Subject: Overhead tire manipulator for vehicle lines

Hello,

We build lift assists to order for vehicle plants and need a new one: an overhead-mounted tire manipulator arm. One operator takes a wheel lying flat on a 600 mm high conveyor, has it turned upright under power and sets it on the studs. Lifting by hand is no longer allowed there. We expect to build ten a year.

Wheels are 600 to 800 mm in diameter, up to 265 mm wide and up to 34 kg. Hubs have four or five studs, and their centres lie 500 to 1,200 mm above the floor. The operator's hands should stay between 800 and 1,300 mm while picking and placing.

The arm hangs from roof steel 3.85 m above the floor, with eight M20 threads at the corners and mid-sides of a 400 mm square. The steel may carry 350 kg besides the wheel, and a moment of 6.5 kN·m. The arm must serve 2.6 m from its mounting and park within 2 m. Mains power and 5.5 bar air (G1/2, 600 l/min) are at hand.

Duty is one wheel a minute, two shifts, for ten years, indoors. We want 0.25 m/s of lift and the turn upright within 4 s. If the supply fails, the wheel must stay up and stay gripped, and a hanging wheel must never be let go by mistake. Parked, the arm should resist an 80 N push at the handle. Where the operator turns the wheel by hand, keep the finger gap of ISO 13854, 25 mm.

Factory cost should stay under €30,000 each, with any tooling written off over the first ten.

We have a general fabricating and machining shop, and the usual suppliers for castings, forgings, mouldings, extrusions, sheet work, heat treatment, coatings and standard components.

Regards,
Head of Handling Equipment

---

**What hangs 3 m from the roof**

I estimate the head (swivel, mast, handle and gripper) at 95 kg. With a 34 kg wheel it is 129 kg, and it sets most loads.

- Moment at the roof, with the gripper turned outward: (129 × 3.04 + about 144 for arm and links + 23 for the gripper's offset) × 9.81 = 5.5 kN·m.
- One wheel a minute over two shifts and ten years is about 2.4 million cycles. Swinging seams must stay below their fatigue limit.
- An upright wheel's centre lies 340 mm from the tilt pivot: 34 × 9.81 × 0.34 = 113 N·m, before the gripper's own weight.

**Choosing the layout**

| Choice | Taken | Rejected | Why it loses |
|---|---|---|---|
| Plan motion | Two arms, 1,330 and 1,710 mm | Boom with trolley | A 2.6 m boom can't park within 2 m |
| Lift | Parallelogram | Rope hoist | A rope can't resist the upright wheel's moment |
| | | Sliding mast | Puts cylinder, brake and a long guide at 3 m |
| Power | Air | Servo drives with safety control | Dearer at ten a year; air also floats the load by pressure |
| Lift cylinder | Tandem, 125 bore | Single, 160 bore | 20,106 mm² × 0.55 MPa × 0.196 m = 2,170 N·m, only 5% over the need |
| Housings | Turned from tube and bar | Castings | Patterns would be written off over ten arms |

The operator swings shoulder, elbow and mast swivel by hand. Lift, tilt and grip are powered.

**Hanging it plumb**

A spacer hangs the arm low enough for the gripper to reach the hubs. Its tubes are 200 × 10 mm, with a section modulus of 270 cm³. Swinging out loaded and back empty on the other side gives a range of 35 to 37 MPa, depending on where the gripper faces. A full-penetration weld with ground toes allows 52 MPa (EN 1993-1-9, category 71), and over people, with a partial factor of 1.35, 39 MPa. A 7 mm wall (198 cm³) would see 48 to 50. The tube's 40 mm hose hole, a notch in the same bending, needs its own fatigue sum before release.

Four jack screws level the ceiling plate. The elbow pad is faced parallel to the arm flange after welding, so a plumb shoulder gives a plumb elbow.

**Joints that swing freely and stay parked**

Each vertical joint has two opposed taper roller bearings on a hollow spindle, with a nut to set the preload. The shoulder's bearings act about 270 mm apart, so each sees about 20 kN. Its spindle, 90 mm outside and 70 inside, bends at 5.5 kN·m / 45.4 cm³ = 121 MPa. Quenched and tempered 42CrMo4 yields at 500 MPa or more at this size, but the notch at the fillet under the lower cone, and its fatigue, must still be worked out.

Elbow and swivel share one size of bearing, spindle, nut, seal and disc, which serves the cost aim. Spring-applied calipers hold the joints when the air is off.

| Axis | Needs | Gives |
|---|---|---|
| Shoulder brake | 80 N × 3.70 m = 296 N·m | 2 × 0.4 × 3,000 N × 0.139 m = 334 |
| Elbow brake | 80 N × 2.37 m = 190 | 272 |
| Swivel brake | 80 N × 0.66 m = 53 | 82 |
| Lift, level | about 2,070 | 13.06 kN × 0.196 m = 2,560 |
| Lift, top | about 1,890 | 13.06 kN × 0.183 m = 2,390 |
| Tilt, upright | about 160 with gripper and friction | 2.76 kN × 0.086 m = 237 |

The first arm is a closed 150 × 100 × 4 mm box because a bent elbow twists it. Straight out, it bends at about 65 MPa.

**Lifting without tipping the mast**

Beam and tie bar are both 1,450 mm between pins, so the mast stays upright from 15° down to 24° up. That gives 965 mm of lift for 131 mm of the cylinder's 140 mm stroke.

A blocking valve sits in each stage's port, so a burst hose drops nothing. A 6 kN rod brake stops bounce. It holds 6 kN × 0.183 m = 1,100 N·m, but not the whole head. One failed stage leaves it up to 12,272 / 23,740 × 10.6 kN = 5.5 kN, too close to 6 kN to rely on with estimated weights. A brake that holds head and wheel alone must replace it: 2,070 N·m / 0.196 m = 10.6 kN plus a margin, its fit to be worked out. Until then the head must be set down before either stage is bled. With the stronger brake a wheel can hang on an empty cylinder, which reads as resting: after any loss of air the cylinder must be refilled before brake or grip can open.

**Gripping, tilting and finding the studs**

Three levers, linked by a ring, close sleeved fingers between 588 and 822 mm. I estimate 2,500 N of grip in all, still to be tested; a flat 34 kg wheel then needs a friction of only 0.13. Check valves keep the grip without supply. It opens only when the pressure in the lift cylinder shows that head and wheel are resting on something.

The gripper hangs 305 mm beside the mast, so the hand wheel passes the tilt bracket with 25 mm for fingers. It turns through 140°; four studs need 90°. Its tube stands 81 mm above the finger plate, since at 65 mm its radial handle would pass only 10 mm above the carrier ring's screws.

**Keeping the hands at one height**

A fixed handle would travel 700 mm between the lowest and highest hubs. The handlebar therefore rides on a balanced 700 mm slide. A catch ends its travel at 330 mm while the gripper is flat, since the gripper lies below.

**Materials and processes at ten a year**

| Pieces | Material | Process and what it asks |
|---|---|---|
| Arms, mast, leg, column | S355 tube | Sawn and drilled; straight pieces |
| Spacer, yoke and highly loaded plates | S355 | Laser-cut; bevels or room for welds |
| Mast plates, tilt bracket, lugs | S235 | Laser-cut; pin holes reamed in line after welding |
| Bearing housings | S355 | Turned; ground after welding where a weld could distort the seats |
| Spindles, pivot pins | 42CrMo4 | Turned; spindle journals in one chucking |
| Brake discs | Stainless 304 | Laser-cut, flat |
| Carrier ring, finger plate | 6061-T6 | Laser-cut and drilled |
| Synchronising ring | 7075-T6 | Laser-cut, black anodised |
| Finger levers | 6061-T6 | Milled from plasma-cut blanks |
| Fingers, sleeves | C45, TPU | Turned; cut from tube |
| Rest pads | Acetal | Milled |

Bearings, seals, cylinders, calipers, valves, slewing ring, slide rail and rod eyes are bought.

**Air past three turning joints**

The 12 mm supply hose runs down through the shoulder and elbow spindles, along the first arm and partly inside the lift arm. Stops limit the shoulder to ±168°, the elbow to ±150° and the swivel to ±165°, so it can't wind up. At the swivel the hoses hang in a loop beside the housing and a bight to the mast. There are no electrics.

**Building and servicing**

1. Weld the frames, finish their seats and paint.
2. Build the shoulder and bolt it under the spacer.
3. Hang the first arm, elbow and yoke.
4. Pin on the links, lift cylinder and swivel.
5. Bolt on mast, handle column and valve panel.
6. Build the gripper on a bench, pin it on, then fit the tilt cylinder.
7. Connect hoses, set pressures and prove the arm with an overload.

The vertical joints have grease nipples. Pins come out after one keeper screw and a circlip, or a nut at the crank.

**Check against the brief**

| Target | Verdict |
|---|---|
| 34 kg | Met by calculation on lift and tilt; proof load to be tested |
| 600 to 800 mm wheels, 265 wide | Diameters met: 588 to 822 mm between sleeves. Width not shown: the fingers reach 162 mm past the pads, beyond the wheel's middle at 133, but their hold has to be tested |
| Pick from 600 mm conveyor | Met for wheels at least 165 mm wide: rest pads reach from 200 to 1,165 mm, but the fingers hang 162 mm below them and would touch the conveyor beside a narrower wheel. Shorter fingers must ease this and the hand height below; how short still holds a 265 mm wheel has to be tested, and the buyer must still name the narrowest |
| Hubs at 500 to 1,200 mm | Met: 407 to 1,372 mm |
| Four or five studs | Met: 140° |
| Hands at 800 to 1,300 mm | Met when gripping (1,135) and placing (about 890 at the lowest hub); just missed while the fingers pass over a 265 mm wide wheel: 1,300 plus the clearance |
| Roof height and bolt pattern | Met: eight holes for M20 on the 400 mm square; the rest pads hang 2,685 to 3,650 mm below the roof |
| 2.6 m reach | Met: 2.91 m at full lift, 3.04 m level |
| Park within 2 m | Met: about 1.62 m, or 1.70 m with the gripper upright |
| 350 kg | Not shown yet: 270 kg at first, about 318 kg with pieces added up, only 9% below the limit; to be added up again with the stronger rod brake, and to be weighed |
| 6.5 kN·m | Met: 5.5 kN·m |
| Air supply | Met on estimate: lifting at 0.3 m/s takes about 320 l/min |
| 0.25 m/s lift, 4 s tilt | To be tested; set for 0.3 m/s and 3 s |
| Ten years' duty | To be tested. The spacer's seams see up to 37 MPa, where EN 1993-1-9 allows 52 / 1.35 = 39 over people. That is only 5% below the limit on an estimated weight, so to be worked out again once the arm is weighed |
| Supply failure, no false release | To be tested, also as the air returns; the 6 kN rod brake alone can't hold the whole head |
| 80 N push | 90 N by calculation at the shoulder, the weakest joint; to be tested, since it rests on a pad friction of 0.4 |
| 25 mm finger gap | Met round the hand wheel on drawn sizes only: its radial handle passes 26 mm above the carrier ring's screws, and 25 mm from the taller stop screws at the ends of its turn. Its rim runs 37 mm from the ring and passes the tilt pin's end at 305 − 233 − 46.3 = 25.7 mm; that pin ends 1 mm sooner behind its circlip than the others, which would leave 24.7. The gaps of 25 to 26 mm leave only 0 to 1 mm for the welded wheel's tolerances, so these must be worked out, and the wheel set higher and further from the pin to suit. With the gripper flat and the handlebar down at its catch, the radial handle's end passes the nearer grip at about 55 mm |
| €30,000 | Not costed, which must be done before release; shared joints, stock sections and no casting patterns serve it |

**What could still drop the head, touch the conveyor or pinch a finger**

The stronger rod brake with its refilling, the shorter fingers and the hand wheel's new place aren't in the model that follows yet. All three hold up its release.

design.py (build123d, millimetres) builds the pieces and their assembly, and ends with product, the parts list, where each made piece names the folder of its shop programs. Its other words: bodies: what moves as one, the first standing still; joins: how the copies of a body hold; joints: a tree, each at 0 in the pose drawn; stops: copies that meet at the end of a range; loops: pins that close a linkage; cables: drawn only; order: each copy with the way it comes from, and how far; show: about six seconds of the product at work; stands: false if it is held, hung or bolted down; mounted: what a wall, door or bench holds; carries: the load of its use; yearly: how many are made in a year; spec: the ratings, loads, sizes and flows of such a product; drives: what moves each axis; tools: tool points with their payload; tolerances: datums, sizes and fits that matter, by piece. Part 1 of 6:

FILE: design.py
"""Overhead pneumatic tire manipulator with powered tilt, rated 34 kg.

Shoulder, elbow and mast swivel are turned by hand and parked by air brakes. A parallelogram lifts the mast, and a
ring gripper on a side pivot tilts the tire upright. The handlebar floats on a balanced slide.
"""
import math
from collections import namedtuple

from build123d import *


# ---------------------------------------------------------------- standards and fits
PITCH = {5: 0.8, 6: 1, 8: 1.25, 10: 1.5, 12: 1.75, 16: 2, 20: 2.5}  # ISO 261 coarse
CLEAR = {5: 5.5, 6: 6.6, 8: 9, 10: 11, 12: 13.5, 16: 17.5, 20: 24}  # clearance holes
CAP_HEAD = {5: (8.5, 4), 6: (10, 5), 8: (13, 6), 10: (16, 8), 12: (18, 10), 16: (24, 14)}  # ISO 4762: head, key
HEXAGON = {6: (10, 4, 5.2), 8: (13, 5.3, 6.8), 10: (16, 6.4, 8.4), 12: (18, 7.5, 10.8), 16: (24, 10, 14.8), 20: (30, 12.5, 18)}  # flats, head, nut
CIRCLIP = {12: (11.5, 1, 3.3, 1.8), 25: (23.9, 1.2, 4.4, 3), 30: (28.6, 1.5, 5, 3.5)}  # DIN 471: groove, thickness, lug, back
THICK_WASHER, LARGE_WASHER, WASHER = (13, 35, 5), (10.5, 30, 2.5), (10.5, 20, 2)  # DIN 6340 M12, ISO 7093 M10, ISO 7089 M10
RIVET_HOLE, RIVET_HEAD = 7, 1  # M5 rivet nuts, wherever a screw goes into a tube's wall
G18, G14, G12 = (9.73, 0.907), (13.16, 1.337), (20.96, 1.814)  # ISO 228 pipe threads: diameter, pitch
LEAD_IN = 1  # chamfer on bores, spigots and shaft ends
PLATE_BREAK, MITRE_BREAK = 0.5, 0.2  # round the three largest plates, and round the first arm's nose
EDGE_BREAK = 0.3  # on free sawn ends, and round the other plates, which are drawn square
RUN = 0.05  # running play, off the shaft
END_PLAY = 0.2  # between machined faces
FORK_PLAY = 0.5  # a side, between welded cheeks or against a laser-cut edge
SLIP = 0.4  # play of a spigot or hub in a cut hole
GLUE_GAP = 0.1
FACING_STOCK = 2  # milled off a welded flange
REAM_STOCK = 0.3
STRETCH = 0.7  # of rubber grips and plugs
DRILL_POINT = 118

# ---------------------------------------------------------------- the pose
ARM_HEADING = 167
ELBOW_BEND = 96
LIFT_ANGLE = 10
SWIVEL_TURN = -29
STUD_TURN = 49  # from the middle of its range
FINGER_CIRCLE = 376  # radius
HANDLE_DROP = 130  # below the top of its slide

# ---------------------------------------------------------------- spacer
CEILING_Z = 3185
CEILING_W, CEILING_T, CEILING_BORE, CEILING_GRID, CEILING_HEADING = 480, 12, 178, 400, 40  # bore and bolt grid
JACK_AT = (200, 120)  # four M12 jacks level the plate, which is then shimmed and bolted tight
SPACER_D, SPACER_WALL, SPACER_L, ADAPTER_L = 200, 10, 410, 155  # the swinging arm gives a range of up to 37 MPa in these tubes
TUBE_BEVEL, FLANGE_BEVEL = 8, 8  # their seams are welded through and ground at the toes: EN 1993-1-9 category 71, fatigue limit 52 MPa, or 39 over people
HOSE_HOLE_D, HOSE_HOLE_Z, HOSE_HOLE_HEADING = 40, 95, 238
GUSSET_W, GUSSET_H, GUSSET_T, GUSSET_TOE = 155, 170, 6, 15
GUSSET_R, GUSSET_TIP = 180, 5  # the hollow edge runs out along the tube, and the weld is ground round its tip
RING_D, RING_T, RING_CIRCLE, RING_SOCKET = 265, 12, 238, 10  # slip-on flanges
FLANGE_D, FLANGE_CIRCLE, FLANGE_BOLTS = 340, 270, 8
ADAPTER_FLANGE_T, BARREL_FLANGE_T, BARREL_SPIGOT, BARREL_BEVEL = 12, 15, 10, 6
INLET_T, INLET_R = 4, 4  # sheet and bend radius
INLET_FOOT_HOLES = [(128, -24), (156, -24)]
INLET_WEB = [(115, 60), (115, 0), (175, 0), (175, -50), (290, -50), (405, -140), (405, -10), (270, 60)]
INLET_FOOT_W = 36
FILTER_AT, FILTER_HOLES = (225, 20), 40

# ---------------------------------------------------------------- bearing cartridges, inside
Taper = namedtuple("Taper", "bore od width cone cup roller rollers")  # ISO 355
Cartridge = namedtuple("Cartridge", "bearing length seat through land seal bore nut_d root top_bore top_depth")  # root: the radius under the lower cone
SHOULDER = Cartridge(Taper(90, 140, 32, 32, 24, 11, 26), 305, 48, 130, 110, 12, 70, 120, 2, 78, 190)  # 32018, seal 110 x 140 x 12
WRIST = Cartridge(Taper(60, 95, 23, 23, 17.5, 8, 24), 190, 36, 87, 75, 10, 28, 90, 1.5, 46, 130)  # 32012, seal 75 x 95 x 10; elbow and swivel
CONTACT_ANGLE = 16
NUT_PITCH, NUT_RISE, NUT_GAP, RELIEF_W, RELIEF_DEPTH = 2, 12, 1, 4, 1.5
BARREL_D, BARREL_CIRCLE, BARREL_SCREWS = 170, 155, 8
BARREL_ROOM, ELBOW_ROOM, SWIVEL_ROOM, CUP_LAND = 158, 101, 92, 10  # grease rooms between the cups
NECK_ROOM, NECK_ROOM_Z = 88, (-60, 0)  # inside the shoulder spindle's neck
SPANNER_HOLE = 7
CUP_FIT = 0.05  # P7 seats
SLIDING, WAIST, WAIST_RAMP = 0.02, 1, 2  # g6 journals, for the load turns with the cones; and the relief between them
HEAD_D, HEAD_T, HEAD_DROP, HEAD_CIRCLE, HEAD_SCREWS, HEAD_SPIGOT = 150, 36, 105, 115, 8, 80
BODY_D, COLLAR_D, COLLAR_H = 115, 132, 28
TOP_SPIGOT_D, TOP_SPIGOT_H = 104, 3
ELBOW_FLANGE_D, ELBOW_FLANGE_T, ELBOW_CIRCLE, ELBOW_SCREWS = 172, 16, 150, 6
END_CIRCLE, CAP_CIRCLE = 114, 118  # screws in the housings' end faces
DOWEL_D, DOWEL_L, DOWEL_DEPTH = 8, 20, 14  # two lead the brake's and the stop's torque into the elbow housing
CAP_H, CAP_ROOM = 30, 22
SPINDLE_FLANGE_D, SPINDLE_FLANGE_T, SPINDLE_GAP, SPINDLE_GRID = 125, 18, 3, (94, 40)
SPIGOT_D, SPIGOT_H = 40, 12

# ---------------------------------------------------------------- brakes and stops
DISC_T, DISC_D, BIG_DISC_D, BIG_DISC_BORE = 6, 254, 305, 122  # 10 and 12 inch discs
DISC_SLOTS, BIG_DISC_SLOTS = (82, 26, 52, 4), (105, 32, 20, 8)  # inside the pads' track: radius, width, arc and count
BRACKET_T, BRACKET_BORE, BRACKET_NECK = 8, 88, 80
Brake = namedtuple("Brake", "w out jaw holes pot_d pot_h")
BIG_BRAKE = Brake(130, 34, 12, (18, 54), 72, 44)  # 3000 N on two faces at a friction of 0.4: 330 N m at the shoulder, 270 at the elbow
SMALL_BRAKE = Brake(94, 28, 10, (15, 37), 52, 16)  # 900 N: 80 N m at the swivel
CALIPER_IN, CALIPER_PAD, POT_X = 27, 4, -2
GUIDE_D, GUIDE_L, GUIDE_HEAD, GUIDE_HEAD_T, CALIPER_FLOAT = 13, 32, 16, 2, 1.5  # each caliper slides so far either way on two guides, and centres itself on its disc
CALIPER_GAP = SPINDLE_GAP + SPINDLE_FLANGE_T  # from the guides' feet to the disc
SWIVEL_CALIPER_HEADING = -10
POST_D, CALIPER_THREAD = 25, 18
POST_SPIGOT_D, POST_SPIGOT_H = 20, 12
STOP_D, STOP_H, BUFFER_D, BUFFER_H, STOP_R = 20, 17, 25, 16, 86  # light stops of swivel, handle and stud turn; one pin of each pair wears a urethane buffer
# The swing stops stand clear of the discs, and take the loaded arm at 0.5 m/s (19 J) with about 5 kN
SWING_R, SWING_BUFFER_D, SWING_BUFFER_H, PEG_D, PEG_BOSS = 205, 60, 44, 24, 50
STOP_POST_D, STOP_POST_HEADING = 36, 270
TOOTH_W, TOOTH_ROOT, TOOTH_T, TOOTH_Z = 24, 64, 20, 24
ELBOW_SWING, ELBOW_STOP_R, FAN_ROOT, FAN_RIM, FAN_WINDOW = 150, 210, 90, 22, (-160, 80)
PEG_L, PEG_DROP = 36, 14  # the elbow's pegs end so far under its housing, and the tie bar passes 10 below them at full lift
YOKE_TAIL_X, YOKE_TAIL_Z, YOKE_TAIL_T = (-70, -105), -18, 12

# ---------------------------------------------------------------- first arm
ARM_L, ARM_W, ARM_H, ARM_WALL, ARM_TAIL, ARM_NOSE = 1330, 100, 150, 4, 95, 65
ARM_FLANGE_T, ARM_FLANGE_BORE, HUB_PLATE_T = 13, 146, 20  # the arm is welded on before and behind the bore
HUB_BOLT_R, HUB_BOLT_ANGLES = 145, (30, 70, 110, 150, 210, 250, 290, 330)
PAD_L, PAD_T = 280, 18  # pad and arm flange are faced parallel after welding, so that the elbow is plumb when the shoulder is
PAD_WINDOW, PAD_WINDOW_X = (160, 76, 15), -178
END_PLATE_T, END_PLATE_INSET = 3, 2
ARM_HOSE_HOLE = 40
ARM_CLIPS, ARM_HOSE_Y = (330, 620, 910, 1200), 25  # the wrapped brake hose lies along the top of the first arm, near its edge
CLIP_W, CLIP_T, CLIP_LEG, PILOT_CLIP_BORE, ARM_CLIP_BORE, BEAM_CLIP_BORE, LEG_CLIP_BORE = 12, 1.5, 10, 8, 16, 20, 16

# ---------------------------------------------------------------- lift parallelogram
LINK_L, PIVOT_OFFSET, TIE_RISE = 1450, 130, 100
LIFT_RANGE = (-15, 24)  # from level
BEAM_DROP, FOOT_AT = 144, (152, -339)  # pivots below the yoke plate
BEAM_W, BEAM_H, BEAM_WALL, BEAM_END = 75, 100, 3, 35
TIE_W, TIE_H, TIE_WALL, TIE_END = 30, 50, 2, 30
BEAM_CLIPS, BEAM_BUNDLE_CLIPS, BEAM_CLIP_Y = (300, 650), (1020, 1220), 11  # on top, out of the slide bar's way
BEAM_HOSE_X = 800
YOKE_W, YOKE_T, CHEEK_GAP, CHEEK_T, CHEEK_R = 130, 15, 100, 8, 24
YOKE_CHEEK = [(-60, 0), (-70, YOKE_TAIL_Z), (YOKE_TAIL_X[1], YOKE_TAIL_Z), (YOKE_TAIL_X[1], -30), (-60, -60), (116, -373), (190, -373), (165, -170), (165, -12), (70, -12), (60, 0)]
YOKE_CLIP_AT, YOKE_WINDOW_AT, YOKE_WINDOW_D = (85, -240), (48, -96), 96
SWIVEL_PIVOT_Z, FLAT_FROM, FLAT_TO = 70, 36, 152
SWIVEL_CHEEK = [(0, 40), (0, 148), (-55, 148), (-100, 200), (-162, 200), (-162, 40)]
HOSE_ARM_ENDS, HOSE_ARM_W, HOSE_ARM_T = ((-87, 135), (103, 55)), 22, 6  # two clips hold the hose loop off the disc
HOSE_ARM_TAIL, TAIL_CLIP_LEAN = ((-87, 25), (-142, -12), (-142, -104)), 55  # a third holds the hoses under the disc, in the middle of the mast's turn
PIN_D, HUB_D, BUSH_D, BUSH_FLANGE, BUSH_T = 25, 38, 28, 35, 1.5  # ISO 3547 flanged bushes
PIN_HEAD, PIN_HEAD_T, KEEPER = {12: 42, 25: 52, 30: 57}, 6, {12: (0, -13), 25: (0, -20), 30: (0, -23)}  # a screw through the head keeps each pin from turning
LUG_AT, LUG_W, LUG_LAP, LUG_R = (958, -125), 170, 20, 36
FOOT_W, FOOT_WALL, FOOT_REACH, FOOT_PLATE_T = 60, 4, 133, 8

Ram = namedtuple("Ram", "bore stroke stages side cap piston rod thread out grid port facing offset")
RodEnd = namedtuple("RodEnd", "bore thread wide eye_w eye ball reach deep neck stud seat")  # ISO 12240-4, series K; stud: the rod's thread, below 0 if it is tapped; seat: lock nut and room to adjust
LIFT_RAM = Ram(125, 140, 2, 140, 36, 30, 32, 27, 177, 110, G12, 90, 0)  # a short tandem with the faces of ISO 15552, its rod lengthened for the brake
ROD_BRAKE_D, ROD_BRAKE_L, ROD_BRAKE_PORT, ROD_BEARING_L = 106, 100, (66, 50), 12  # the port's reach from the rod and from the cap
ROD_BRAKE_GRID, ROD_BRAKE_SINK = 58, 16  # four M8 screws, sunk in its nose, hold it to the cap
TILT_RAM = Ram(80, 160, 1, 93, 24, 22, 20, 12, 8, 72, G14, 90, 0)
GRIP_RAM = Ram(80, 115, 1, 93, 24, 22, 20, 12, 8, 72, G14, 180, 0)  # under the ring's far side
BIG_END, SMALL_END = RodEnd(30, 27, 37, 25, 70, 50.8, 110, 51, 40, 54, 16), RodEnd(12, 12, 16, 12, 30, 22, 50, 22, 17.5, 24, 8)
MALE_END = SMALL_END._replace(reach=26, stud=-24, seat=6)  # its shank of 54 screws into the tilt cylinder's rod
BIG_NUT, THIN_NUT = (41, 13.5), {8: 4, 12: 6}  # ISO 8675 M27 x 2: flats, height; ISO 4035 heights
SENSOR_PORT = 42  # from the middle of the lift cylinder's rear cap
EYE_D, EYE_W, EYE_REACH = 12, 16, 26  # rear eye of the two small cylinders

# ---------------------------------------------------------------- mast, heights from the swivel housing's underside
MAST_W, MAST_WALL, MAST_L, MAST_PLATE_T = 65, 3, 945, 12
JOINT_W, JOINT_T, JOINT_GRID, JOINT_BORE, EAR_L, EAR_W = 115, 12, 90, 30, 124, 56
MAST_CLIP_AT = (-12, -400)  # on the mast's back, so that the hoses wind equally far each way
LEG_W, LEG_WALL, LEG_END = 50, 4, 25
LEG_CLIP_X, LEG_CLIP_ZS = -8, (-1140, -1270)
TILT_Z, CRANK = -1423, (72, 84)  # the crank pin, forward of and above the pivot: its arm is 86 at upright, where the load is greatest
HANGER_X, HANGER_DROP, HANGER_R = 96, 26, 15
# The hanger's lugs reach back to the leg and run out down its face, for the cylinder stalls on a stop each way; the welds are ground round their tips
HANGER_RISE, HANGER_KNEE, HANGER_KNEE_R, HANGER_TAIL, HANGER_TIP, HANGER_NOTCH = 10, 14, 20, 120, 4, 8
TILT_GAP = 64
CRANK_SPACER_D, CRANK_NUT_END, CRANK_THREAD = 18, 18, 20  # a lock nut at 45 N m clamps cheeks, spacers and ball on bare seats, so that they carry the bending in the crank pin's place
TILT_BASE, TILT_BASE_T, TILT_BASE_GRID, TILT_RISE = (150, 86), 10, (120, 40), 38  # screw grid
TILT_CHEEK = [(-45, -TILT_RISE), (70, -TILT_RISE), (96, 106), (54, 106), (-36, 20)]
TILT_STOP_XS, TONGUE_W, ANVIL = (42, -84), 24, (24, 40, 20)  # stop screws in the base: flat against an anvil on the leg, upright against its back

# ---------------------------------------------------------------- handle column and slide
COLUMN_X, COLUMN_D, COLUMN_W, COLUMN_WALL, COLUMN_Z, COLUMN_L, FLOOR_T = 238, 60, 50, 3, -907, 830, 6
STRUT_W, STRUT_WALL, STRUT_ZS, STRUT_FOOT_H, STRUT_FOOT_T, STRUT_GRID = 40, 3, (-572, -782), 96, 8, (36, 66)
BOSS_D, BOSS_BEVEL = 14, 0.5  # tapped bosses welded through the mast, in countersunk holes
CARRIAGE_ZS, CARRIAGE_GRID, CARRIAGE_H, CARRIAGE_W, CARRIAGE_L = (-867, -697), (36, 32), 30, 44, 78  # size 20 profile rail
RAIL_W, RAIL_H, RAIL_L, RAIL_PITCH, RAIL_HOLES, RAIL_THREAD, RAIL_TOP = 20, 17.5, 980, 60, 16, 10, -80  # the ISO 12090-1 pitch of a size 20 rail
BAR_W, BAR_T, BAR_L = 50, 8, 1010
SLIDE_STROKE, BALANCER_D, BALANCER_NOSE, BALANCER_PORT_Z, ACCESS_D, FITTING_HOLE = 700, 27, 22, 20, 10, 18
SHOE_T, SHOE_R, SHOE_W, SHOE_Z, SHOE_H, SHOE_BACK = 6, 8, 110, -1110, 72, 92
SHOE_SCREW_ZS, SHOE_SCREW_Y, SHOE_CLIP_AT, SHOE_ROD_HOLE = (38, 58), 16, (-51, 25), 10
STOP_BUTTON_AT, STOP_BUTTON_THREAD = (42, 30), (16, 1)  # on the shoe, between the hands
FLAT_STROKE = 330  # of the slide, above a flat gripper; a catch ends it there until the tire is upright
DOG_AT, DOG_EAR = (150, 42), 30  # below the bar's top, and beside its middle
CATCH_X, CATCH_HOLES, CATCH_W, CATCH_ROD, CATCH_STROKE = 18, 48, 32, 12, 20
SLIDE_VALVE_AT, SLIDE_VALVE_HOLES = (17, -292), 42  # its roller feels the bar until the handle has passed the catch
COLUMN_CLIP_AT = (-18, -560)
CROSSBAR_X, CROSSBAR_D, CROSSBAR_WALL, KNUCKLE_YS = 272, 25, 2, (-285, 38)
CLAMP_YS, CLAMP_L, CLAMP_H, CLAMP_W, CLAMP_GRID, CLAMP_SLIT = (-42, -6), 48, 24, 24, 36, 1
KNUCKLE_D, KNUCKLE_H, KNUCKLE_SEAT = 44, 32, 14
GRIP_SPLAY, GRIP_PITCH, GRIP_REACH, GRIP_D, GRIP_L = 42, 12, 262, 32, 190
VALVE_L, VALVE_W, VALVE_H, VALVE_HOLES, VALVE_ARM_W, VALVE_ARM_T, LEVER_STEP = 140, 36, 36, 90, 24, 8, 28
VALVE_AT, VALVE_TURN, LEVER_TRAVEL = (136, -12), -20, 5  # the thumb levers stand 25 to 50 off the grip, and are pressed toward their block

# ---------------------------------------------------------------- valve panel, mostly
PANEL_T, PANEL_X, PANEL_Z = 3, (52, 200), (-960, -552)
PANEL_SCREW_XS = (80, 170)
BUNDLE_D, BUNDLE_AT, CONNECTOR_D, CONNECTOR_HOLES = 34, (147, -613), 40, 56
REGULATORS_AT = [(172, -715), (122, -715), (172, -905)]  # loaded, empty, handle balance
LIFT_VALVE_AT, LIFT_VALVE_SIZE, PANEL_TAB = (122, -512), (40, 64, 36), (56, -476)  # on a tab above the upper strut: the tab's width and top
BOOSTER_AT, MANIFOLDS_AT, UNIT_HOLES = (122, -895), [(74, -675), (74, -882)], 30
# Push-in ports in the units' backs: x and z from the unit's middle, and the tube's size
LIFT_PORTS = {"supply": (0, 54, 12), "arm brakes": (0, 34, 8), "holding pilot": (9, 0, 4), "booster pilot": (-9, 0, 6), "swivel brake": (0, -34, 6), "booster feed": (0, -54, 12)}
GRIPPER_PORTS = {"catch": (0, 34, 4), "load sensing": (0, 0, 8), "tilt switch": (0, -34, 8)}
BOOSTER_PORTS = {"booster inlet": (-11, 29, 12), "booster outlet": (11, 29, 12), "pilot inlet": (-10, -30, 6)}
LIFT_VALVE_PORTS = {"lift": (-12, 0, 12), "valve inlet": (12, 0, 12)}
# Push-in ports in the manifolds' fronts: valve and side
LIFT_FRONT = {"lift levers": (2, -1), "to loaded": (1, -1), "from loaded": (0, -1), "to empty": (-1, -1), "from empty": (-2, -1), "valve pilots": (2, 1), "interlocks out": (0, 1),
              "part present": (-1, 1), "gripper feed": (-2, 1)}
GRIPPER_FRONT = {"gripper levers": (2, -1), "slide valve": (1, -1), "interlocks in": (0, -1), "balancer": (-2, -1), "gripper inlet": (2, 1),
                 "close": (1, 1), "open": (0, 1), "flat": (-1, 1), "upright": (-2, 1)}
VALVE_STEP, PORT_SIDE, PORT_TIP = 26, 8, 52
COLLET_ROOM = 6

# ---------------------------------------------------------------- gripper, heights from the finger plate's top
RING_OFFSET, PLATE_D, WINDOW_D, PLATE_T = 305, 590, 320, 15  # the hand wheel passes the tilt bracket with the 25 of ISO 13854 for fingers
SLEW_BORE, SLEW_BALLS, SLEW_D, SLEW_H, SLEW_STEP = 416, 474, 536, 20, 3  # wire-race slewing ring
INNER_CIRCLE, INNER_HOLES, OUTER_CIRCLE, OUTER_HOLES = 444, 12, 508, 8
CARRIER_BORE, CARRIER_T, CARRIER_EAR = 486, 15, (170, RING_OFFSET + 52)
STUD_SWING, STUD_STOP_R = 70, 283
DRAG_R, DRAG_HEADINGS, DRAG_GAP = 281, (125, 150, 175), 1  # spring plungers that keep the finger plate where it is turned
WHEEL_HEADING, WHEEL_ARC, WHEEL_Z, WHEEL_TUBE, WHEEL_WALL, SPOKE_D, HORN_REACH = 184, 224, 81, 22, 2, 16, 388  # so high, its horn passes the carrier ring's screws with 25 for fingers
PIVOT_R, PIVOT_HEADING = 320, 325
# The finger plate's ears flare widely and have round roots, for every grip bends them; corners by radius and heading
EAR_ROOT_R, EAR_FILLET = 285, 30
EARS = [[(EAR_ROOT_R, 13), (328, 20), (328, 36), (EAR_ROOT_R, 43)],  # a rest pad and a clip
        [(EAR_ROOT_R, 48), (412, 72), (412, 79), (356, 91), (EAR_ROOT_R, 110)],  # the anchor and a lever
        [(EAR_ROOT_R, 137), (328, 144), (328, 164), (EAR_ROOT_R, 171)],  # a rest pad and the part-present valve
        [(EAR_ROOT_R, 185), (356, 199), (356, 211), (EAR_ROOT_R, 225)],  # a lever
        [(EAR_ROOT_R, 250), (338, 258.5), (361, 313), (356, 331), (EAR_ROOT_R, 345)]]  # the guard's shelf and a lever
LEVER_L, LEVER_T, LEVER_Z, LEVER_HUB, LEVER_TIP = 215, 20, -41, 50, 40
LEVER_BOSS_D, LEVER_BOSS_H, LEVER_BOSS_FILLET = 42, 26, 3  # under the hub, so that two bushes share the finger's moment, at 15 MPa
TAIL_L, TAIL_ANGLE, TAIL_TIP = 130, 33, 26  # the tail's angle from the lever
SYNC_D, SYNC_BORE, SYNC_PIN_R, SYNC_ARM_R, SYNC_ARM_W = 376, 324, 175, 258, 28
PLATE_SLOTS = (256, 30, 46, 3)  # in the finger plate, between its levers and under the carrier ring
ROD_L, ROD_W, ROD_T, ROD_PIN, ROD_WASHER = 229, 22, 8, 10, 1.5  # links
ROLLER_D, ROLLER_RIM, ROLLER_BORE, ROLLER_POST_L, ROLLER_HEADING = 34, 40, 26, 31, 352
NEEDLE_BORE, NEEDLE_L, NEEDLE_D, NEEDLES = 20, 20, 2, 26  # HK2020
ANCHOR_R, ANCHOR_HEADING, ANCHOR_D, RAM_Z, GRIP_RAM_OUT = 370, 76, 44, -63, 51
FINGER_D, FINGER_L, FINGER_SPIGOT, SLEEVE_D, SLEEVE_L = 28, 242, 20, 34, 175
FINGER_BORE, FINGER_BORE_DEPTH = 20, 190  # from the tip
POST_HOLE, POST_BORE, ROD_EYE = 12.2, 12.5, 10.1
FINGER_THREAD, ANCHOR_THREAD, POST_THREAD = 30, 18, 12  # depths
FINGER_RANGE = (311, 428)  # radius: 588 to 822 between the sleeves, for tires of 600 to 800
GUARD_HEADING, GUARD_R, GUARD_ENDS, GUARD_H, GUARD_T, GUARD_LIP, GUARD_HOLES = 282, 316, (-240, 185), 54, 2, 34, (-110, 0, 110)
GUARD_TAB, GUARD_TAB_H = (-55, 40), 28
# Three rest pads seat the tire's sidewall, below the cylinder
REST_HEADING, REST_Z, REST_SOLE, REST_LEG, REST_T, REST_SOLE_H, REST_SCREW_RS = 33, -121, (250, 330), (285, 314), 20, 16, (293, 307)
SENSOR_HEADING, SENSOR_LEAD, SENSOR_STROKE = 162, 8, 10  # the part-present shoe is as long as a pad, and hangs so much lower
RIM_CLIP_R, GRIP_CLIP_HEADING, RIM_CLIP_HEADINGS = 303, 22, (60, 99, 146)


# ---------------------------------------------------------------- sizes that follow
def polar(r, degrees):
    return Vector(r * math.cos(math.radians(degrees)), r * math.sin(math.radians(degrees)))


def heading(v):
    return math.degrees(math.atan2(v.Y, v.X))


def corner(a, b, opposite):
    """A triangle's angle between its sides a and b."""
    return math.degrees(math.acos((a * a + b * b - opposite * opposite) / (2 * a * b)))


def touch(r, d1=STOP_D, d2=BUFFER_D):
    """The angle between a pin and a buffer that touch on a circle."""
    return 2 * math.degrees(math.asin((d1 + d2) / 4 / r))


def clip_reach(bore):
    return bore / 2 + CLIP_LEG


def ram_length(ram):
    return ram.cap + ram.stages * (ram.stroke + ram.piston + ram.cap)


def eye_reach(ram, end):
    """From a cylinder's rear face to its rod eye, with the rod drawn in."""
    return ram_length(ram) + ram.out + end.seat + end.reach


RING_Z = CEILING_Z - CEILING_T - SPACER_L + RING_SOCKET - RING_T  # between the two spacer flanges
FLANGE_Z = RING_Z - RING_T + RING_SOCKET - ADAPTER_L - ADAPTER_FLANGE_T  # between adapter and barrel flange
BARREL_Z = FLANGE_Z + BARREL_SPIGOT - SHOULDER.length
HUB_Z = BARREL_Z - HEAD_DROP - HUB_PLATE_T  # between hub plate and arm flange
ARM_Z = HUB_Z - ARM_FLANGE_T - ARM_H / 2
PAD_Z = ARM_Z - ARM_H / 2 - PAD_T
WRIST_FACE = WRIST.length - TOP_SPIGOT_H
ELBOW_Z = PAD_Z - WRIST_FACE
DISC_Z = -BRACKET_T - CALIPER_GAP - DISC_T  # a disc's underside, below its housing
POST_L = HEAD_DROP - DISC_T - CALIPER_GAP
STOP_POST_L = HEAD_DROP + TOOTH_Z + (TOOTH_T - SWING_BUFFER_H) / 2
SHOULDER_SWING = 180 - math.degrees(math.asin((TOOTH_W + SWING_BUFFER_D) / 2 / SWING_R))
PEG_HEADING = ELBOW_SWING + touch(ELBOW_STOP_R, PEG_D, SWING_BUFFER_D)
PEGS_AT = [polar(ELBOW_STOP_R, side * PEG_HEADING) for side in (1, -1)]
TAIL_POST_L = (PEG_L - SWING_BUFFER_H) / 2 - PEG_DROP - (DISC_Z - YOKE_T + YOKE_TAIL_Z + YOKE_TAIL_T)
STUD_STOP = STUD_SWING + touch(STUD_STOP_R)
RING_BORE, HUB_HOLE, BOSS_HOLE, SOCKET_D, PEG_HOLE, SPIGOT_HOLE = (d + SLIP / 2 for d in (SPACER_D, HUB_D, BOSS_D, CROSSBAR_D, PEG_D, POST_SPIGOT_D))
SLEEVE_WALL, BUFFER_WALL, SWING_BUFFER_WALL = ((d - pin - GLUE_GAP) / 2 for d, pin in ((SLEEVE_D, FINGER_D), (BUFFER_D, STOP_D), (SWING_BUFFER_D, PEG_D)))
HUB_L, TILT_HUB_L = (gap - 2 * (BUSH_T + FORK_PLAY) for gap in (CHEEK_GAP, TILT_GAP))

BEAM_PIVOT = Vector(PIVOT_OFFSET, -BEAM_DROP)
LUG_PIN = BEAM_PIVOT + Vector(LUG_AT).rotate(Axis.Z, LIFT_ANGLE)
LIFT_LINE = LUG_PIN - Vector(FOOT_AT)
LIFT_OUT = LIFT_LINE.length - FOOT_REACH - eye_reach(LIFT_RAM, BIG_END)

MAST_TOP = DISC_Z - MAST_PLATE_T
JOINT_Z = MAST_TOP - MAST_L - JOINT_T  # between the two mast flanges
LEG_L = JOINT_Z - JOINT_T - TILT_Z + LEG_END
HANGER = Vector(HANGER_X, JOINT_Z - JOINT_T - HANGER_DROP)
TILT_LINE = Vector(CRANK) + Vector(0, TILT_Z) - HANGER
TILT_OUT = TILT_LINE.length - EYE_REACH - eye_reach(TILT_RAM, MALE_END)
HANGER_GAP = EYE_W + 2 * FORK_PLAY
CRANK_GRIP = TILT_GAP + 2 * CHEEK_T
CRANK_PIN_L = CRANK_GRIP + CRANK_NUT_END
STRUT_X = MAST_W / 2 + STRUT_FOOT_T
STRUT_L = COLUMN_X - COLUMN_D / 2 - STRUT_X
BAR_X = COLUMN_X + COLUMN_D / 2 + CARRIAGE_H  # the slide bar's back
RAIL_HOLE_XS = [(RAIL_L - RAIL_PITCH * (RAIL_HOLES - 1)) / 2 + k * RAIL_PITCH for k in range(RAIL_HOLES)]
SHOE_X = BAR_X + BAR_T + SHOE_T  # the shoe's front
CROSSBAR_Z = SHOE_Z - CLAMP_H - CLAMP_SLIT / 2
BALANCER_OUT = COLUMN_Z - HANDLE_DROP - SHOE_Z - SHOE_T
CATCH_Z = RAIL_TOP + HANDLE_DROP - FLAT_STROKE - DOG_AT[0] - (BUFFER_D + CATCH_ROD) / 2
VALVE_SCREWS_AT = [Vector(VALVE_AT) + polar(side * VALVE_HOLES / 2, VALVE_TURN) for side in (-1, 1)]
PANEL_PORTS = {name: (x + dx, z + dz, d) for (x, z), ports in zip((*MANIFOLDS_AT, BOOSTER_AT, LIFT_VALVE_AT), (LIFT_PORTS, GRIPPER_PORTS, BOOSTER_PORTS, LIFT_VALVE_PORTS))
               for name, (dx, dz, d) in ports.items()}

CARRIER_Z = SLEW_STEP + SLEW_H
PLATE_Z = TILT_Z - TILT_RISE - TILT_BASE_T - CARRIER_T - CARRIER_Z
LEVER_PIVOT = polar(PIVOT_R, PIVOT_HEADING)
LEVER_SPREAD = corner(PIVOT_R, LEVER_L, FINGER_CIRCLE)
LEVER_HEADING = PIVOT_HEADING + 180 - LEVER_SPREAD
TAIL_PIN = LEVER_PIVOT + polar(TAIL_L, LEVER_HEADING + TAIL_ANGLE)
SYNC_PIN_HEADING = heading(TAIL_PIN) - corner(TAIL_PIN.length, SYNC_PIN_R, ROD_L)
SYNC_PIN = polar(SYNC_PIN_R, SYNC_PIN_HEADING)
ANCHOR = polar(ANCHOR_R, ANCHOR_HEADING)
GRIP_SPAN = EYE_REACH + eye_reach(GRIP_RAM, SMALL_END) + GRIP_RAM_OUT
SYNC_ARM_HEADING = ANCHOR_HEADING - corner(ANCHOR_R, SYNC_ARM_R, GRIP_SPAN)
SYNC_ARM_PIN = polar(SYNC_ARM_R, SYNC_ARM_HEADING)
ROLLER_R = (SYNC_D + ROLLER_D) / 2 + 2 * END_PLAY
ROLLER_L = ROLLER_POST_L - FORK_PLAY
THIRDS = (0, 120, 240)
SPOKE_HEADINGS = [WHEEL_HEADING + turn for turn in (-90, 0, 90)]
INNER_HEADINGS = [(WHEEL_HEADING + 360 * k // INNER_HOLES) % 360 for k in range(INNER_HOLES)]
SLEEVE_POST_L = -PLATE_T - LEVER_Z + LEVER_BOSS_H + BUSH_T + END_PLAY
REST_HEADINGS = [REST_HEADING + third for third in THIRDS]
REST_H = -PLATE_T - REST_Z
SENSOR_AT = polar(sum(REST_SOLE) / 2, SENSOR_HEADING)


# ---------------------------------------------------------------- sketches and features used again and again
ON_FLOOR, HANGING = (Align.CENTER, Align.CENTER, Align.MIN), (Align.CENTER, Align.CENTER, Align.MAX)


def half_section(*points):
    """Half of a turned section, from (diameter, z) points."""
    with BuildSketch(Plane.XZ) as half:
        Polygon(*[(d / 2, z) for d, z in points], align=None)
    return half.sketch


def box_section(w, h, wall):
    with BuildSketch(Plane.YZ) as section:
        RectangleRounded(w, h, 1.5 * wall)
        RectangleRounded(w - 2 * wall, h - 2 * wall, 0.5 * wall, mode=Mode.SUBTRACT)
    return section.sketch


def tapered_link(d1, d2, length):
    """Two round ends, the second one along x, joined by tangents."""
    lean = math.degrees(math.acos((d1 - d2) / 2 / length))
    with BuildSketch() as link:
        Circle(d1 / 2)
        with Locations((length, 0)):
            Circle(d2 / 2)
        Polygon(polar(d1 / 2, -lean), Vector(length, 0) + polar(d2 / 2, -lean), Vector(length, 0) + polar(d2 / 2, lean), polar(d1 / 2, lean), align=None)
    return link.sketch


def cut_circle(d):
    Circle(d / 2, mode=Mode.SUBTRACT)


def blind_hole(d, depth):
    """Drilled down from the current places, ending in the drill's point."""
    point = d / 2 / math.tan(math.radians(DRILL_POINT / 2))
    Cylinder(d / 2, depth, align=HANGING, mode=Mode.SUBTRACT)
    with Locations((0, 0, -depth)):
        Cone(0, d / 2, point, align=HANGING, mode=Mode.SUBTRACT)


def tap_drill(d):
    return math.ceil((d - PITCH[d]) * 10) / 10


def tapped_hole(d, depth):
    blind_hole(tap_drill(d), depth + 3 * PITCH[d])
    Cylinder(d / 2, depth, align=HANGING, mode=Mode.SUBTRACT)


def countersink(d):
    """For an ISO 10642 screw."""
    CounterSinkHole(CLEAR[d] / 2, 1.12 * d, counter_sink_angle=90)


def dowel_hole(d, depth):
    blind_hole(d - REAM_STOCK, depth + 0.5)
    Cylinder(d / 2, depth, align=HANGING, mode=Mode.SUBTRACT)


def rims(part, *places):
    """The round edges about z at these (diameter, z)."""
    return [e for e in part.edges().filter_by(GeomType.CIRCLE) for d, z in places if abs(e.radius - d / 2) < 0.01 and (e.arc_center - Vector(0, 0, z)).length < 0.01]


def end_rims(tube, count=2):
    """The outer edges of the first end, or both ends, of a box tube along x."""
    return [edge for face in tube.faces().filter_by(Plane.YZ).sort_by(Axis.X)[:count] for edge in face.outer_wire().edges()]


def cut_rims(plate):
    """The outline and the larger holes on both faces of a plate, without its screw holes up to M16."""
    return [edge for face in plate.faces().filter_by(Plane.XY) for wire in face.wires() if wire.length > math.pi * CLEAR[16] for edge in wire.edges()]


def corners(sketch):
    """The vertices at which an outline has a kink."""
    def kinked(vertex):
        first, second = (edge.tangent_at(vertex.center()) for edge in sketch.edges() if edge.distance_to(vertex) < 0.01)
        return first.cross(second).length > 0.01
    return [vertex for vertex in sketch.vertices() if kinked(vertex)]


def underside(z=0):
    return Plane((0, 0, z), x_dir=(1, 0, 0), z_dir=(0, 0, -1))


def radial(r, degrees, z):
    return Rot(0, 0, degrees) * Pos(r, 0, z) * Rot(0, 90, 0)


def round_tube(d, wall, length):
    with BuildPart() as tube:
        with BuildSketch():
            Circle(d / 2)
            cut_circle(d - 2 * wall)
        extrude(amount=length)
    return tube.part


def sleeve(d, bore, length, edge=0.5):
    with BuildPart() as ring:
        revolve(half_section((bore, 0), (d, 0), (d, length), (bore, length)), Axis.Z)
        chamfer(ring.edges().filter_by(GeomType.CIRCLE), edge)
    return ring.part


def curved_slots(r, w, arc, count):
    """Evenly spaced, with a spoke on the x axis."""
    with BuildSketch() as slots:
        for k in range(count):
            SlotArc(Edge.make_three_point_arc(*[polar(r, 360 * (k + 0.5) / count + side * arc / 2) for side in (-1, 0, 1)]), w)
    return slots.sketch


def flange(d, bore, t, circle, count, hole, start=0):
    with BuildPart() as plate:
        with BuildSketch():
            Circle(d / 2)
            cut_circle(bore)
            with PolarLocations(circle / 2, count, start):
                cut_circle(hole)
        extrude(amount=t)
    return plate.part


def pivot_pin(d, grip, short=0):
    """Headed pin with a DIN 471 groove; its head bears on z = 0. Its end may be so much shorter behind the groove."""
    groove, clip, *_ = CIRCLIP[d]
    shank, head, head_h, foot = d - RUN, PIN_HEAD[d], PIN_HEAD_T, -grip - 2 * FORK_PLAY
    end = foot - clip - 0.1 - round(0.2 * d) + short
    with BuildPart() as pin:
        revolve(half_section((0, head_h), (head, head_h), (head, 0), (shank, 0), (shank, foot), (groove, foot), (groove, foot - clip - 0.1),
                             (shank, foot - clip - 0.1), (shank, end), (0, end)), Axis.Z)
        chamfer(rims(pin, (head, head_h), (shank, end)), LEAD_IN if d >= PIN_D else 0.5)
        with Locations(KEEPER[d]):
            Hole(CLEAR[6] / 2)
    return pin.part


# ---------------------------------------------------------------- spacer
CEILING_HOLES = [(x * CEILING_GRID / 2, y * CEILING_GRID / 2) for x in (-1, 0, 1) for y in (-1, 0, 1) if x or y]
JACK_HOLES = [Vector(JACK_AT).rotate(Axis.Z, turn) for turn in range(0, 360, 90)]


def make_ceiling_plate():
    with BuildPart() as plate:
        with BuildSketch():
            RectangleRounded(CEILING_W, CEILING_W, 10)
            cut_circle(CEILING_BORE)
            with Locations(*CEILING_HOLES):
                cut_circle(CLEAR[20])
            with Locations(*JACK_HOLES):
                cut_circle(12)
        extrude(amount=CEILING_T)
        chamfer(cut_rims(plate), PLATE_BREAK)
    return plate.part


def make_spacer_tube():
    with BuildPart() as tube:
        add(round_tube(SPACER_D, SPACER_WALL, SPACER_L))
        chamfer(rims(tube, (SPACER_D, SPACER_L)), TUBE_BEVEL)
        with Locations(radial(SPACER_D / 2, 0, HOSE_HOLE_Z)):
            Hole(HOSE_HOLE_D / 2, 4 * SPACER_WALL)
    return tube.part


def make_gusset():
    with BuildPart() as gusset:
        with BuildSketch():
            with BuildLine():
                sides = Polyline((GUSSET_W, -GUSSET_TOE), (GUSSET_W, 0), (GUSSET_TOE, 0), (0, -GUSSET_TOE), (0, -GUSSET_H), (GUSSET_TIP, -GUSSET_H))
                RadiusArc(sides @ 1, sides @ 0, GUSSET_R)
            make_face()
        extrude(amount=GUSSET_T)
    return gusset.part


def make_spacer_flange():
    """Its bevel faces the tube."""
    with BuildPart() as plate:
        add(flange(RING_D, RING_BORE, RING_T, RING_CIRCLE, FLANGE_BOLTS, CLEAR[12], 22.5))
        chamfer(rims(plate, (RING_BORE, RING_T)), FLANGE_BEVEL)
    return plate.part


def make_adapter_tube():
    with BuildPart() as tube:
        add(round_tube(SPACER_D, SPACER_WALL, ADAPTER_L))
        chamfer(rims(tube, (SPACER_D, 0)), TUBE_BEVEL)
    return tube.part


def make_adapter_flange():
    with BuildPart() as plate:
        add(flange(FLANGE_D, BARREL_D + SLIP, ADAPTER_FLANGE_T, FLANGE_CIRCLE, FLANGE_BOLTS, CLEAR[16], 22.5))
        with Locations(*INLET_FOOT_HOLES):
            Hole(8 / 2)
    return plate.part


def make_inlet_bracket():
    """The web stands on y = 0 to its thickness; the foot is folded toward -y and lies on z = 0."""
    start, end, outer = INLET_WEB[1][0], INLET_WEB[2][0] - 2 * INLET_T, INLET_R + INLET_T
    with BuildPart() as bracket:
        with BuildSketch(Plane.XZ):
            Polygon(*INLET_WEB, align=None)
            with Locations((start, 0)):  # room for the fold and its relief
                Rectangle(end - start, outer, align=(Align.MIN, Align.MIN), mode=Mode.SUBTRACT)
                with Locations((end - start + INLET_T, INLET_T / 2)):
                    SlotOverall(3 * outer, 2 * INLET_T, rotation=90, mode=Mode.SUBTRACT)
            with Locations(FILTER_AT):
                with GridLocations(FILTER_HOLES, 0, 2, 1):
                    cut_circle(CLEAR[6])
        extrude(amount=-INLET_T)
        with BuildSketch(Plane.YZ.offset(start)):
            with Locations((-INLET_R, outer)):
                Circle(outer)
                cut_circle(2 * INLET_R)
                Rectangle(outer, outer, align=(Align.MIN, Align.MAX), mode=Mode.INTERSECT)
            with Locations((-INLET_R, 0)):
                Rectangle(INLET_FOOT_W - INLET_R, INLET_T, align=(Align.MAX, Align.MIN))
        extrude(amount=end - start)
        with Locations(*INLET_FOOT_HOLES):
            Hole(CLEAR[8] / 2, 2 * INLET_T)
    return bracket.part


# ---------------------------------------------------------------- bearing cartridges
def cone_z(c):
    """From a housing's end to the back of the cone there."""
    return c.seat - c.bearing.width


def housing(c, *outside):
    """A bearing housing with that outside, bored for a cup and a seal at each end."""
    od, far = c.bearing.od - CUP_FIT, c.length - c.seat
    with BuildPart() as body:
        revolve(half_section(*outside, (od, c.length), (od, far), (c.through, far), (c.through, c.seat), (od, c.seat), (od, 0)), Axis.Z)
        chamfer(rims(body, (od, 0), (od, c.length), outside[0], outside[-1]), LEAD_IN)
    return body.part


def grease_room(c, d):
    low, high = c.seat + CUP_LAND, c.length - c.seat - CUP_LAND
    revolve(half_section((c.through, low), (d, low), (d, high), (c.through, high)), Axis.Z, mode=Mode.SUBTRACT)


def spindle(c, *head):
    """A hollow spindle above that head: seal land, two journals, relief and nut thread. The bore widens where the bending dies away."""
    d, low, high, top = c.bearing.bore, cone_z(c), c.length - cone_z(c), c.length + NUT_RISE
    seat, waist, neck, bottom, wide = d - SLIDING, d - WAIST, d - 2 * RELIEF_DEPTH, head[0][1], c.bearing.cone + 1
    with BuildPart() as shaft:
        revolve(half_section((c.bore, bottom), *head, (c.land, low), (seat, low), (seat, low + wide), (waist, low + wide + WAIST_RAMP), (waist, high - wide - WAIST_RAMP),
                             (seat, high - wide), (seat, high - RELIEF_W), (neck, high - RELIEF_W), (neck, high), (seat, high), (seat, top), (c.top_bore, top),
                             (c.top_bore, top - c.top_depth), (c.bore, top - c.top_depth)), Axis.Z)
        fillet(rims(shaft, (seat, low)), c.root)
        chamfer(rims(shaft, (c.land, low), head[0], (c.top_bore, top), (c.bore, bottom)), LEAD_IN)
        chamfer(rims(shaft, (seat, top)), RELIEF_DEPTH)
    return shaft.part


def lock_z(c):
    return cone_z(c) + (NUT_GAP + NUT_RISE) / 2


def spindle_nut(c):
    """Its skirt runs in the upper seal; two set screws lock it, two holes take a pin spanner."""
    d, step, top = c.bearing.bore, cone_z(c) + NUT_GAP, cone_z(c) + NUT_RISE
    with BuildPart() as nut:
        revolve(half_section((d, 0), (c.land, 0), (c.land, step), (c.nut_d, step), (c.nut_d, top), (d, top)), Axis.Z)
        chamfer(rims(nut, (c.land, 0), (c.nut_d, top), (d, 0), (d, top)), LEAD_IN)
        with Locations(*[radial(c.nut_d / 2, turn, lock_z(c)) for turn in (0, 180)]):
            Hole(6 / 2, c.nut_d / 2)
        with Locations(*[radial(c.nut_d / 2, turn, lock_z(c)) for turn in (90, 270)]):
            blind_hole(SPANNER_HOLE, 8)
    return nut.part


def make_shoulder_barrel():
    with BuildPart() as barrel:
        add(housing(SHOULDER, (BARREL_D, 0), (BARREL_D, SHOULDER.length)))
        grease_room(SHOULDER, BARREL_ROOM)
        with Locations(underside()):
            with PolarLocations(BARREL_CIRCLE / 2, BARREL_SCREWS, 22.5):
                tapped_hole(6, 14)
        with Locations(radial(BARREL_D / 2, 180, SHOULDER.length / 2)):  # grease nipple
            Hole(6 / 2, BARREL_D / 2)
    return barrel.part


def make_barrel_flange():
    """Bevelled on both faces; the upper weld is dressed flush for the adapter flange."""
    bore = BARREL_D + SLIP
    with BuildPart() as plate:
        add(flange(FLANGE_D, bore, BARREL_FLANGE_T, FLANGE_CIRCLE, FLANGE_BOLTS, CLEAR[16], 22.5))
        chamfer(rims(plate, (bore, 0), (bore, BARREL_FLANGE_T)), BARREL_BEVEL)
    return plate.part


def make_shoulder_disc():
    with BuildPart() as disc:
        add(flange(BIG_DISC_D, BIG_DISC_BORE, DISC_T, BARREL_CIRCLE, BARREL_SCREWS, CLEAR[6], 22.5))
        extrude(curved_slots(*BIG_DISC_SLOTS), DISC_T, dir=(0, 0, 1), mode=Mode.SUBTRACT)
    return disc.part


def make_shoulder_spindle():
    foot, neck = -HEAD_DROP - SPIGOT_H, HEAD_T - HEAD_DROP
    with BuildPart() as shaft:
        add(spindle(SHOULDER, (HEAD_SPIGOT, foot), (HEAD_SPIGOT, -HEAD_DROP), (HEAD_D, -HEAD_DROP), (HEAD_D, neck), (SHOULDER.land, neck)))
        chamfer(rims(shaft, (HEAD_D, -HEAD_DROP), (HEAD_D, neck)), LEAD_IN)
        with Locations((0, 0, NECK_ROOM_Z[0])):
            Cylinder(NECK_ROOM / 2, NECK_ROOM_Z[1] - NECK_ROOM_Z[0], align=ON_FLOOR, mode=Mode.SUBTRACT)
        with Locations(underside(-HEAD_DROP)):
            with PolarLocations(HEAD_CIRCLE / 2, HEAD_SCREWS, 22.5):
                tapped_hole(16, 24)
    return shaft.part


def make_shoulder_nut():
    return spindle_nut(SHOULDER)


def wrist_housing(*top):
    with BuildPart() as body:
        add(housing(WRIST, (COLLAR_D, 0), (COLLAR_D, COLLAR_H), (BODY_D, COLLAR_H), *top, (TOP_SPIGOT_D, WRIST_FACE), (TOP_SPIGOT_D, WRIST.length)))
        chamfer(rims(body, (COLLAR_D, COLLAR_H), *top[1:]), LEAD_IN)
        with Locations(radial(BODY_D / 2, 0, WRIST.length / 2)):  # grease nipple
            Hole(6 / 2, BODY_D / 2)
    return body.part


def make_elbow_housing():
    under = WRIST_FACE - ELBOW_FLANGE_T
    with BuildPart() as body:
        add(wrist_housing((BODY_D, under), (ELBOW_FLANGE_D, under), (ELBOW_FLANGE_D, WRIST_FACE)))
        grease_room(WRIST, ELBOW_ROOM)
        with PolarLocations(ELBOW_CIRCLE / 2, ELBOW_SCREWS, 30):
            with Locations((0, 0, WRIST_FACE)):
                Hole(CLEAR[10] / 2, 2 * ELBOW_FLANGE_T)
        with Locations(underside()):
            with PolarLocations(END_CIRCLE / 2, 4, 45):
                tapped_hole(6, 12)
            with PolarLocations(END_CIRCLE / 2, 2, 90):
                dowel_hole(DOWEL_D, DOWEL_DEPTH)
    return body.part


def make_swivel_housing():
    under = WRIST_FACE - COLLAR_H
    with BuildPart() as body:
        add(wrist_housing((BODY_D, under), (COLLAR_D, under), (COLLAR_D, WRIST_FACE)))
        grease_room(WRIST, SWIVEL_ROOM)
        with Locations(*[(0, side * (CHEEK_GAP + BODY_D) / 2, FLAT_FROM) for side in (1, -1)]):  # flats for the cheeks
            Box(BODY_D, BODY_D, FLAT_TO - FLAT_FROM, align=ON_FLOOR, mode=Mode.SUBTRACT)
        with Locations(underside()):
            with PolarLocations(END_CIRCLE / 2, 4, 45 - SWIVEL_CALIPER_HEADING):
                tapped_hole(6, 12)
        with Locations((0, 0, WRIST_FACE)):
            with PolarLocations(CAP_CIRCLE / 2, 4, 45):
                tapped_hole(5, 12)
    return body.part

def make_swivel_cap():
    room = TOP_SPIGOT_D + SLIP
    with BuildPart() as cap:
        revolve(half_section((room, 0), (COLLAR_D, 0), (COLLAR_D, CAP_H), (0, CAP_H), (0, CAP_ROOM), (room, CAP_ROOM)), Axis.Z)
        chamfer(rims(cap, (COLLAR_D, 0), (room, 0)), LEAD_IN)
        chamfer(rims(cap, (COLLAR_D, CAP_H)), 2)
        with PolarLocations(CAP_CIRCLE / 2, 4, 45):
            with Locations((0, 0, CAP_H)):
                Hole(CLEAR[5] / 2)
    return cap.part


def make_spindle():
    top = -BRACKET_T - SPINDLE_GAP
    face = top - SPINDLE_FLANGE_T
    with BuildPart() as shaft:
        add(spindle(WRIST, (SPIGOT_D, face - SPIGOT_H), (SPIGOT_D, face), (SPINDLE_FLANGE_D, face), (SPINDLE_FLANGE_D, top), (WRIST.land, top)))
        chamfer(rims(shaft, (SPINDLE_FLANGE_D, face), (SPINDLE_FLANGE_D, top)), LEAD_IN)
        with GridLocations(*SPINDLE_GRID, 2, 2):
            Hole(12 / 2)
    return shaft.part


def make_spindle_nut():
    return spindle_nut(WRIST)


# ---------------------------------------------------------------- brakes
def caliper_holes(disc_d, brake):
    return [(disc_d / 2 + brake.holes[0], side * brake.holes[1]) for side in (1, -1)]


def spindle_holes():
    cut_circle(SPIGOT_D + SLIP)
    with GridLocations(*SPINDLE_GRID, 2, 2):
        cut_circle(CLEAR[12])


def make_brake_disc():
    """One piece for elbow and swivel; the outer hole takes the swivel's stop pin."""
    with BuildPart() as disc:
        with BuildSketch():
            Circle(DISC_D / 2)
            spindle_holes()
            add(curved_slots(*DISC_SLOTS), mode=Mode.SUBTRACT)
            with Locations((STOP_R, 0)):
                cut_circle(CLEAR[10])
        extrude(amount=DISC_T)
    return disc.part


def caliper_fork(brake):
    """A bracket's ring, and the fork that carries its caliper."""
    neck, wide, tip = BRACKET_NECK / 2, brake.w / 2 + 2, DISC_D / 2 + brake.out + 2
    flare = STOP_R - 2 * (wide - neck)
    with BuildSketch() as fork:
        Polygon((0, -neck), (flare, -neck), (STOP_R, -wide), (tip, -wide), (tip, wide), (STOP_R, wide), (flare, neck), (0, neck), align=None)
        fillet(fork.vertices().group_by(Axis.X)[-1], 6)
        Circle(COLLAR_D / 2)
        with Locations((DISC_D / 2 + POT_X + brake.pot_d / 2, 0)):  # the caliper's pot slides in here
            SlotCenterToCenter(brake.pot_d, brake.pot_d + 2, mode=Mode.SUBTRACT)
        with Locations(*caliper_holes(DISC_D, brake)):
            cut_circle(8)
    return fork.sketch


def bracket_screw_holes():
    with PolarLocations(END_CIRCLE / 2, 4, 45):
        with Locations((0, 0, BRACKET_T)):
            countersink(6)


def make_brake_bracket():
    """The swivel's, drawn with its underside up. Its stop pin stands in line with the lift arm."""
    with BuildPart() as bracket:
        with BuildSketch():
            add(caliper_fork(SMALL_BRAKE))
            cut_circle(BRACKET_BORE)
            with Locations(polar(STOP_R, SWIVEL_CALIPER_HEADING)):
                cut_circle(CLEAR[10])
        extrude(amount=BRACKET_T)
        bracket_screw_holes()
    return bracket.part


def make_elbow_bracket():
    """Drawn with its underside up. The fan opposite the caliper backs a stop peg in a notch at each side."""
    rim = ELBOW_STOP_R + FAN_RIM
    with BuildPart() as bracket:
        with BuildSketch():
            add(caliper_fork(BIG_BRAKE))
            Polygon((0, -FAN_ROOT / 2), (0, FAN_ROOT / 2), PEGS_AT[0], polar(rim, PEG_HEADING), polar(rim, -PEG_HEADING), PEGS_AT[1], align=None)
            cut_circle(BRACKET_BORE)
            with Locations((FAN_WINDOW[0], 0)):
                cut_circle(FAN_WINDOW[1])
            with Locations(*PEGS_AT):
                cut_circle(PEG_HOLE)
            with PolarLocations(END_CIRCLE / 2, 2, 90):
                cut_circle(DOWEL_D)
        extrude(amount=BRACKET_T)
        bracket_screw_holes()
    return bracket.part


def make_caliper_post():
    with BuildPart() as post:
        revolve(half_section((0, -POST_SPIGOT_H), (POST_SPIGOT_D, -POST_SPIGOT_H), (POST_SPIGOT_D, 0), (POST_D, 0), (POST_D, POST_L), (0, POST_L)), Axis.Z)
        chamfer(rims(post, (POST_SPIGOT_D, -POST_SPIGOT_H), (POST_D, POST_L)), 0.5)
        with Locations((0, 0, POST_L)):
            tapped_hole(8, CALIPER_THREAD)
    return post.part


def make_stop_pin():
    with BuildPart() as pin:
        Cylinder(STOP_D / 2, STOP_H, align=ON_FLOOR)
        chamfer(pin.edges().filter_by(GeomType.CIRCLE), 0.5)
        Hole(10 / 2)
    return pin.part
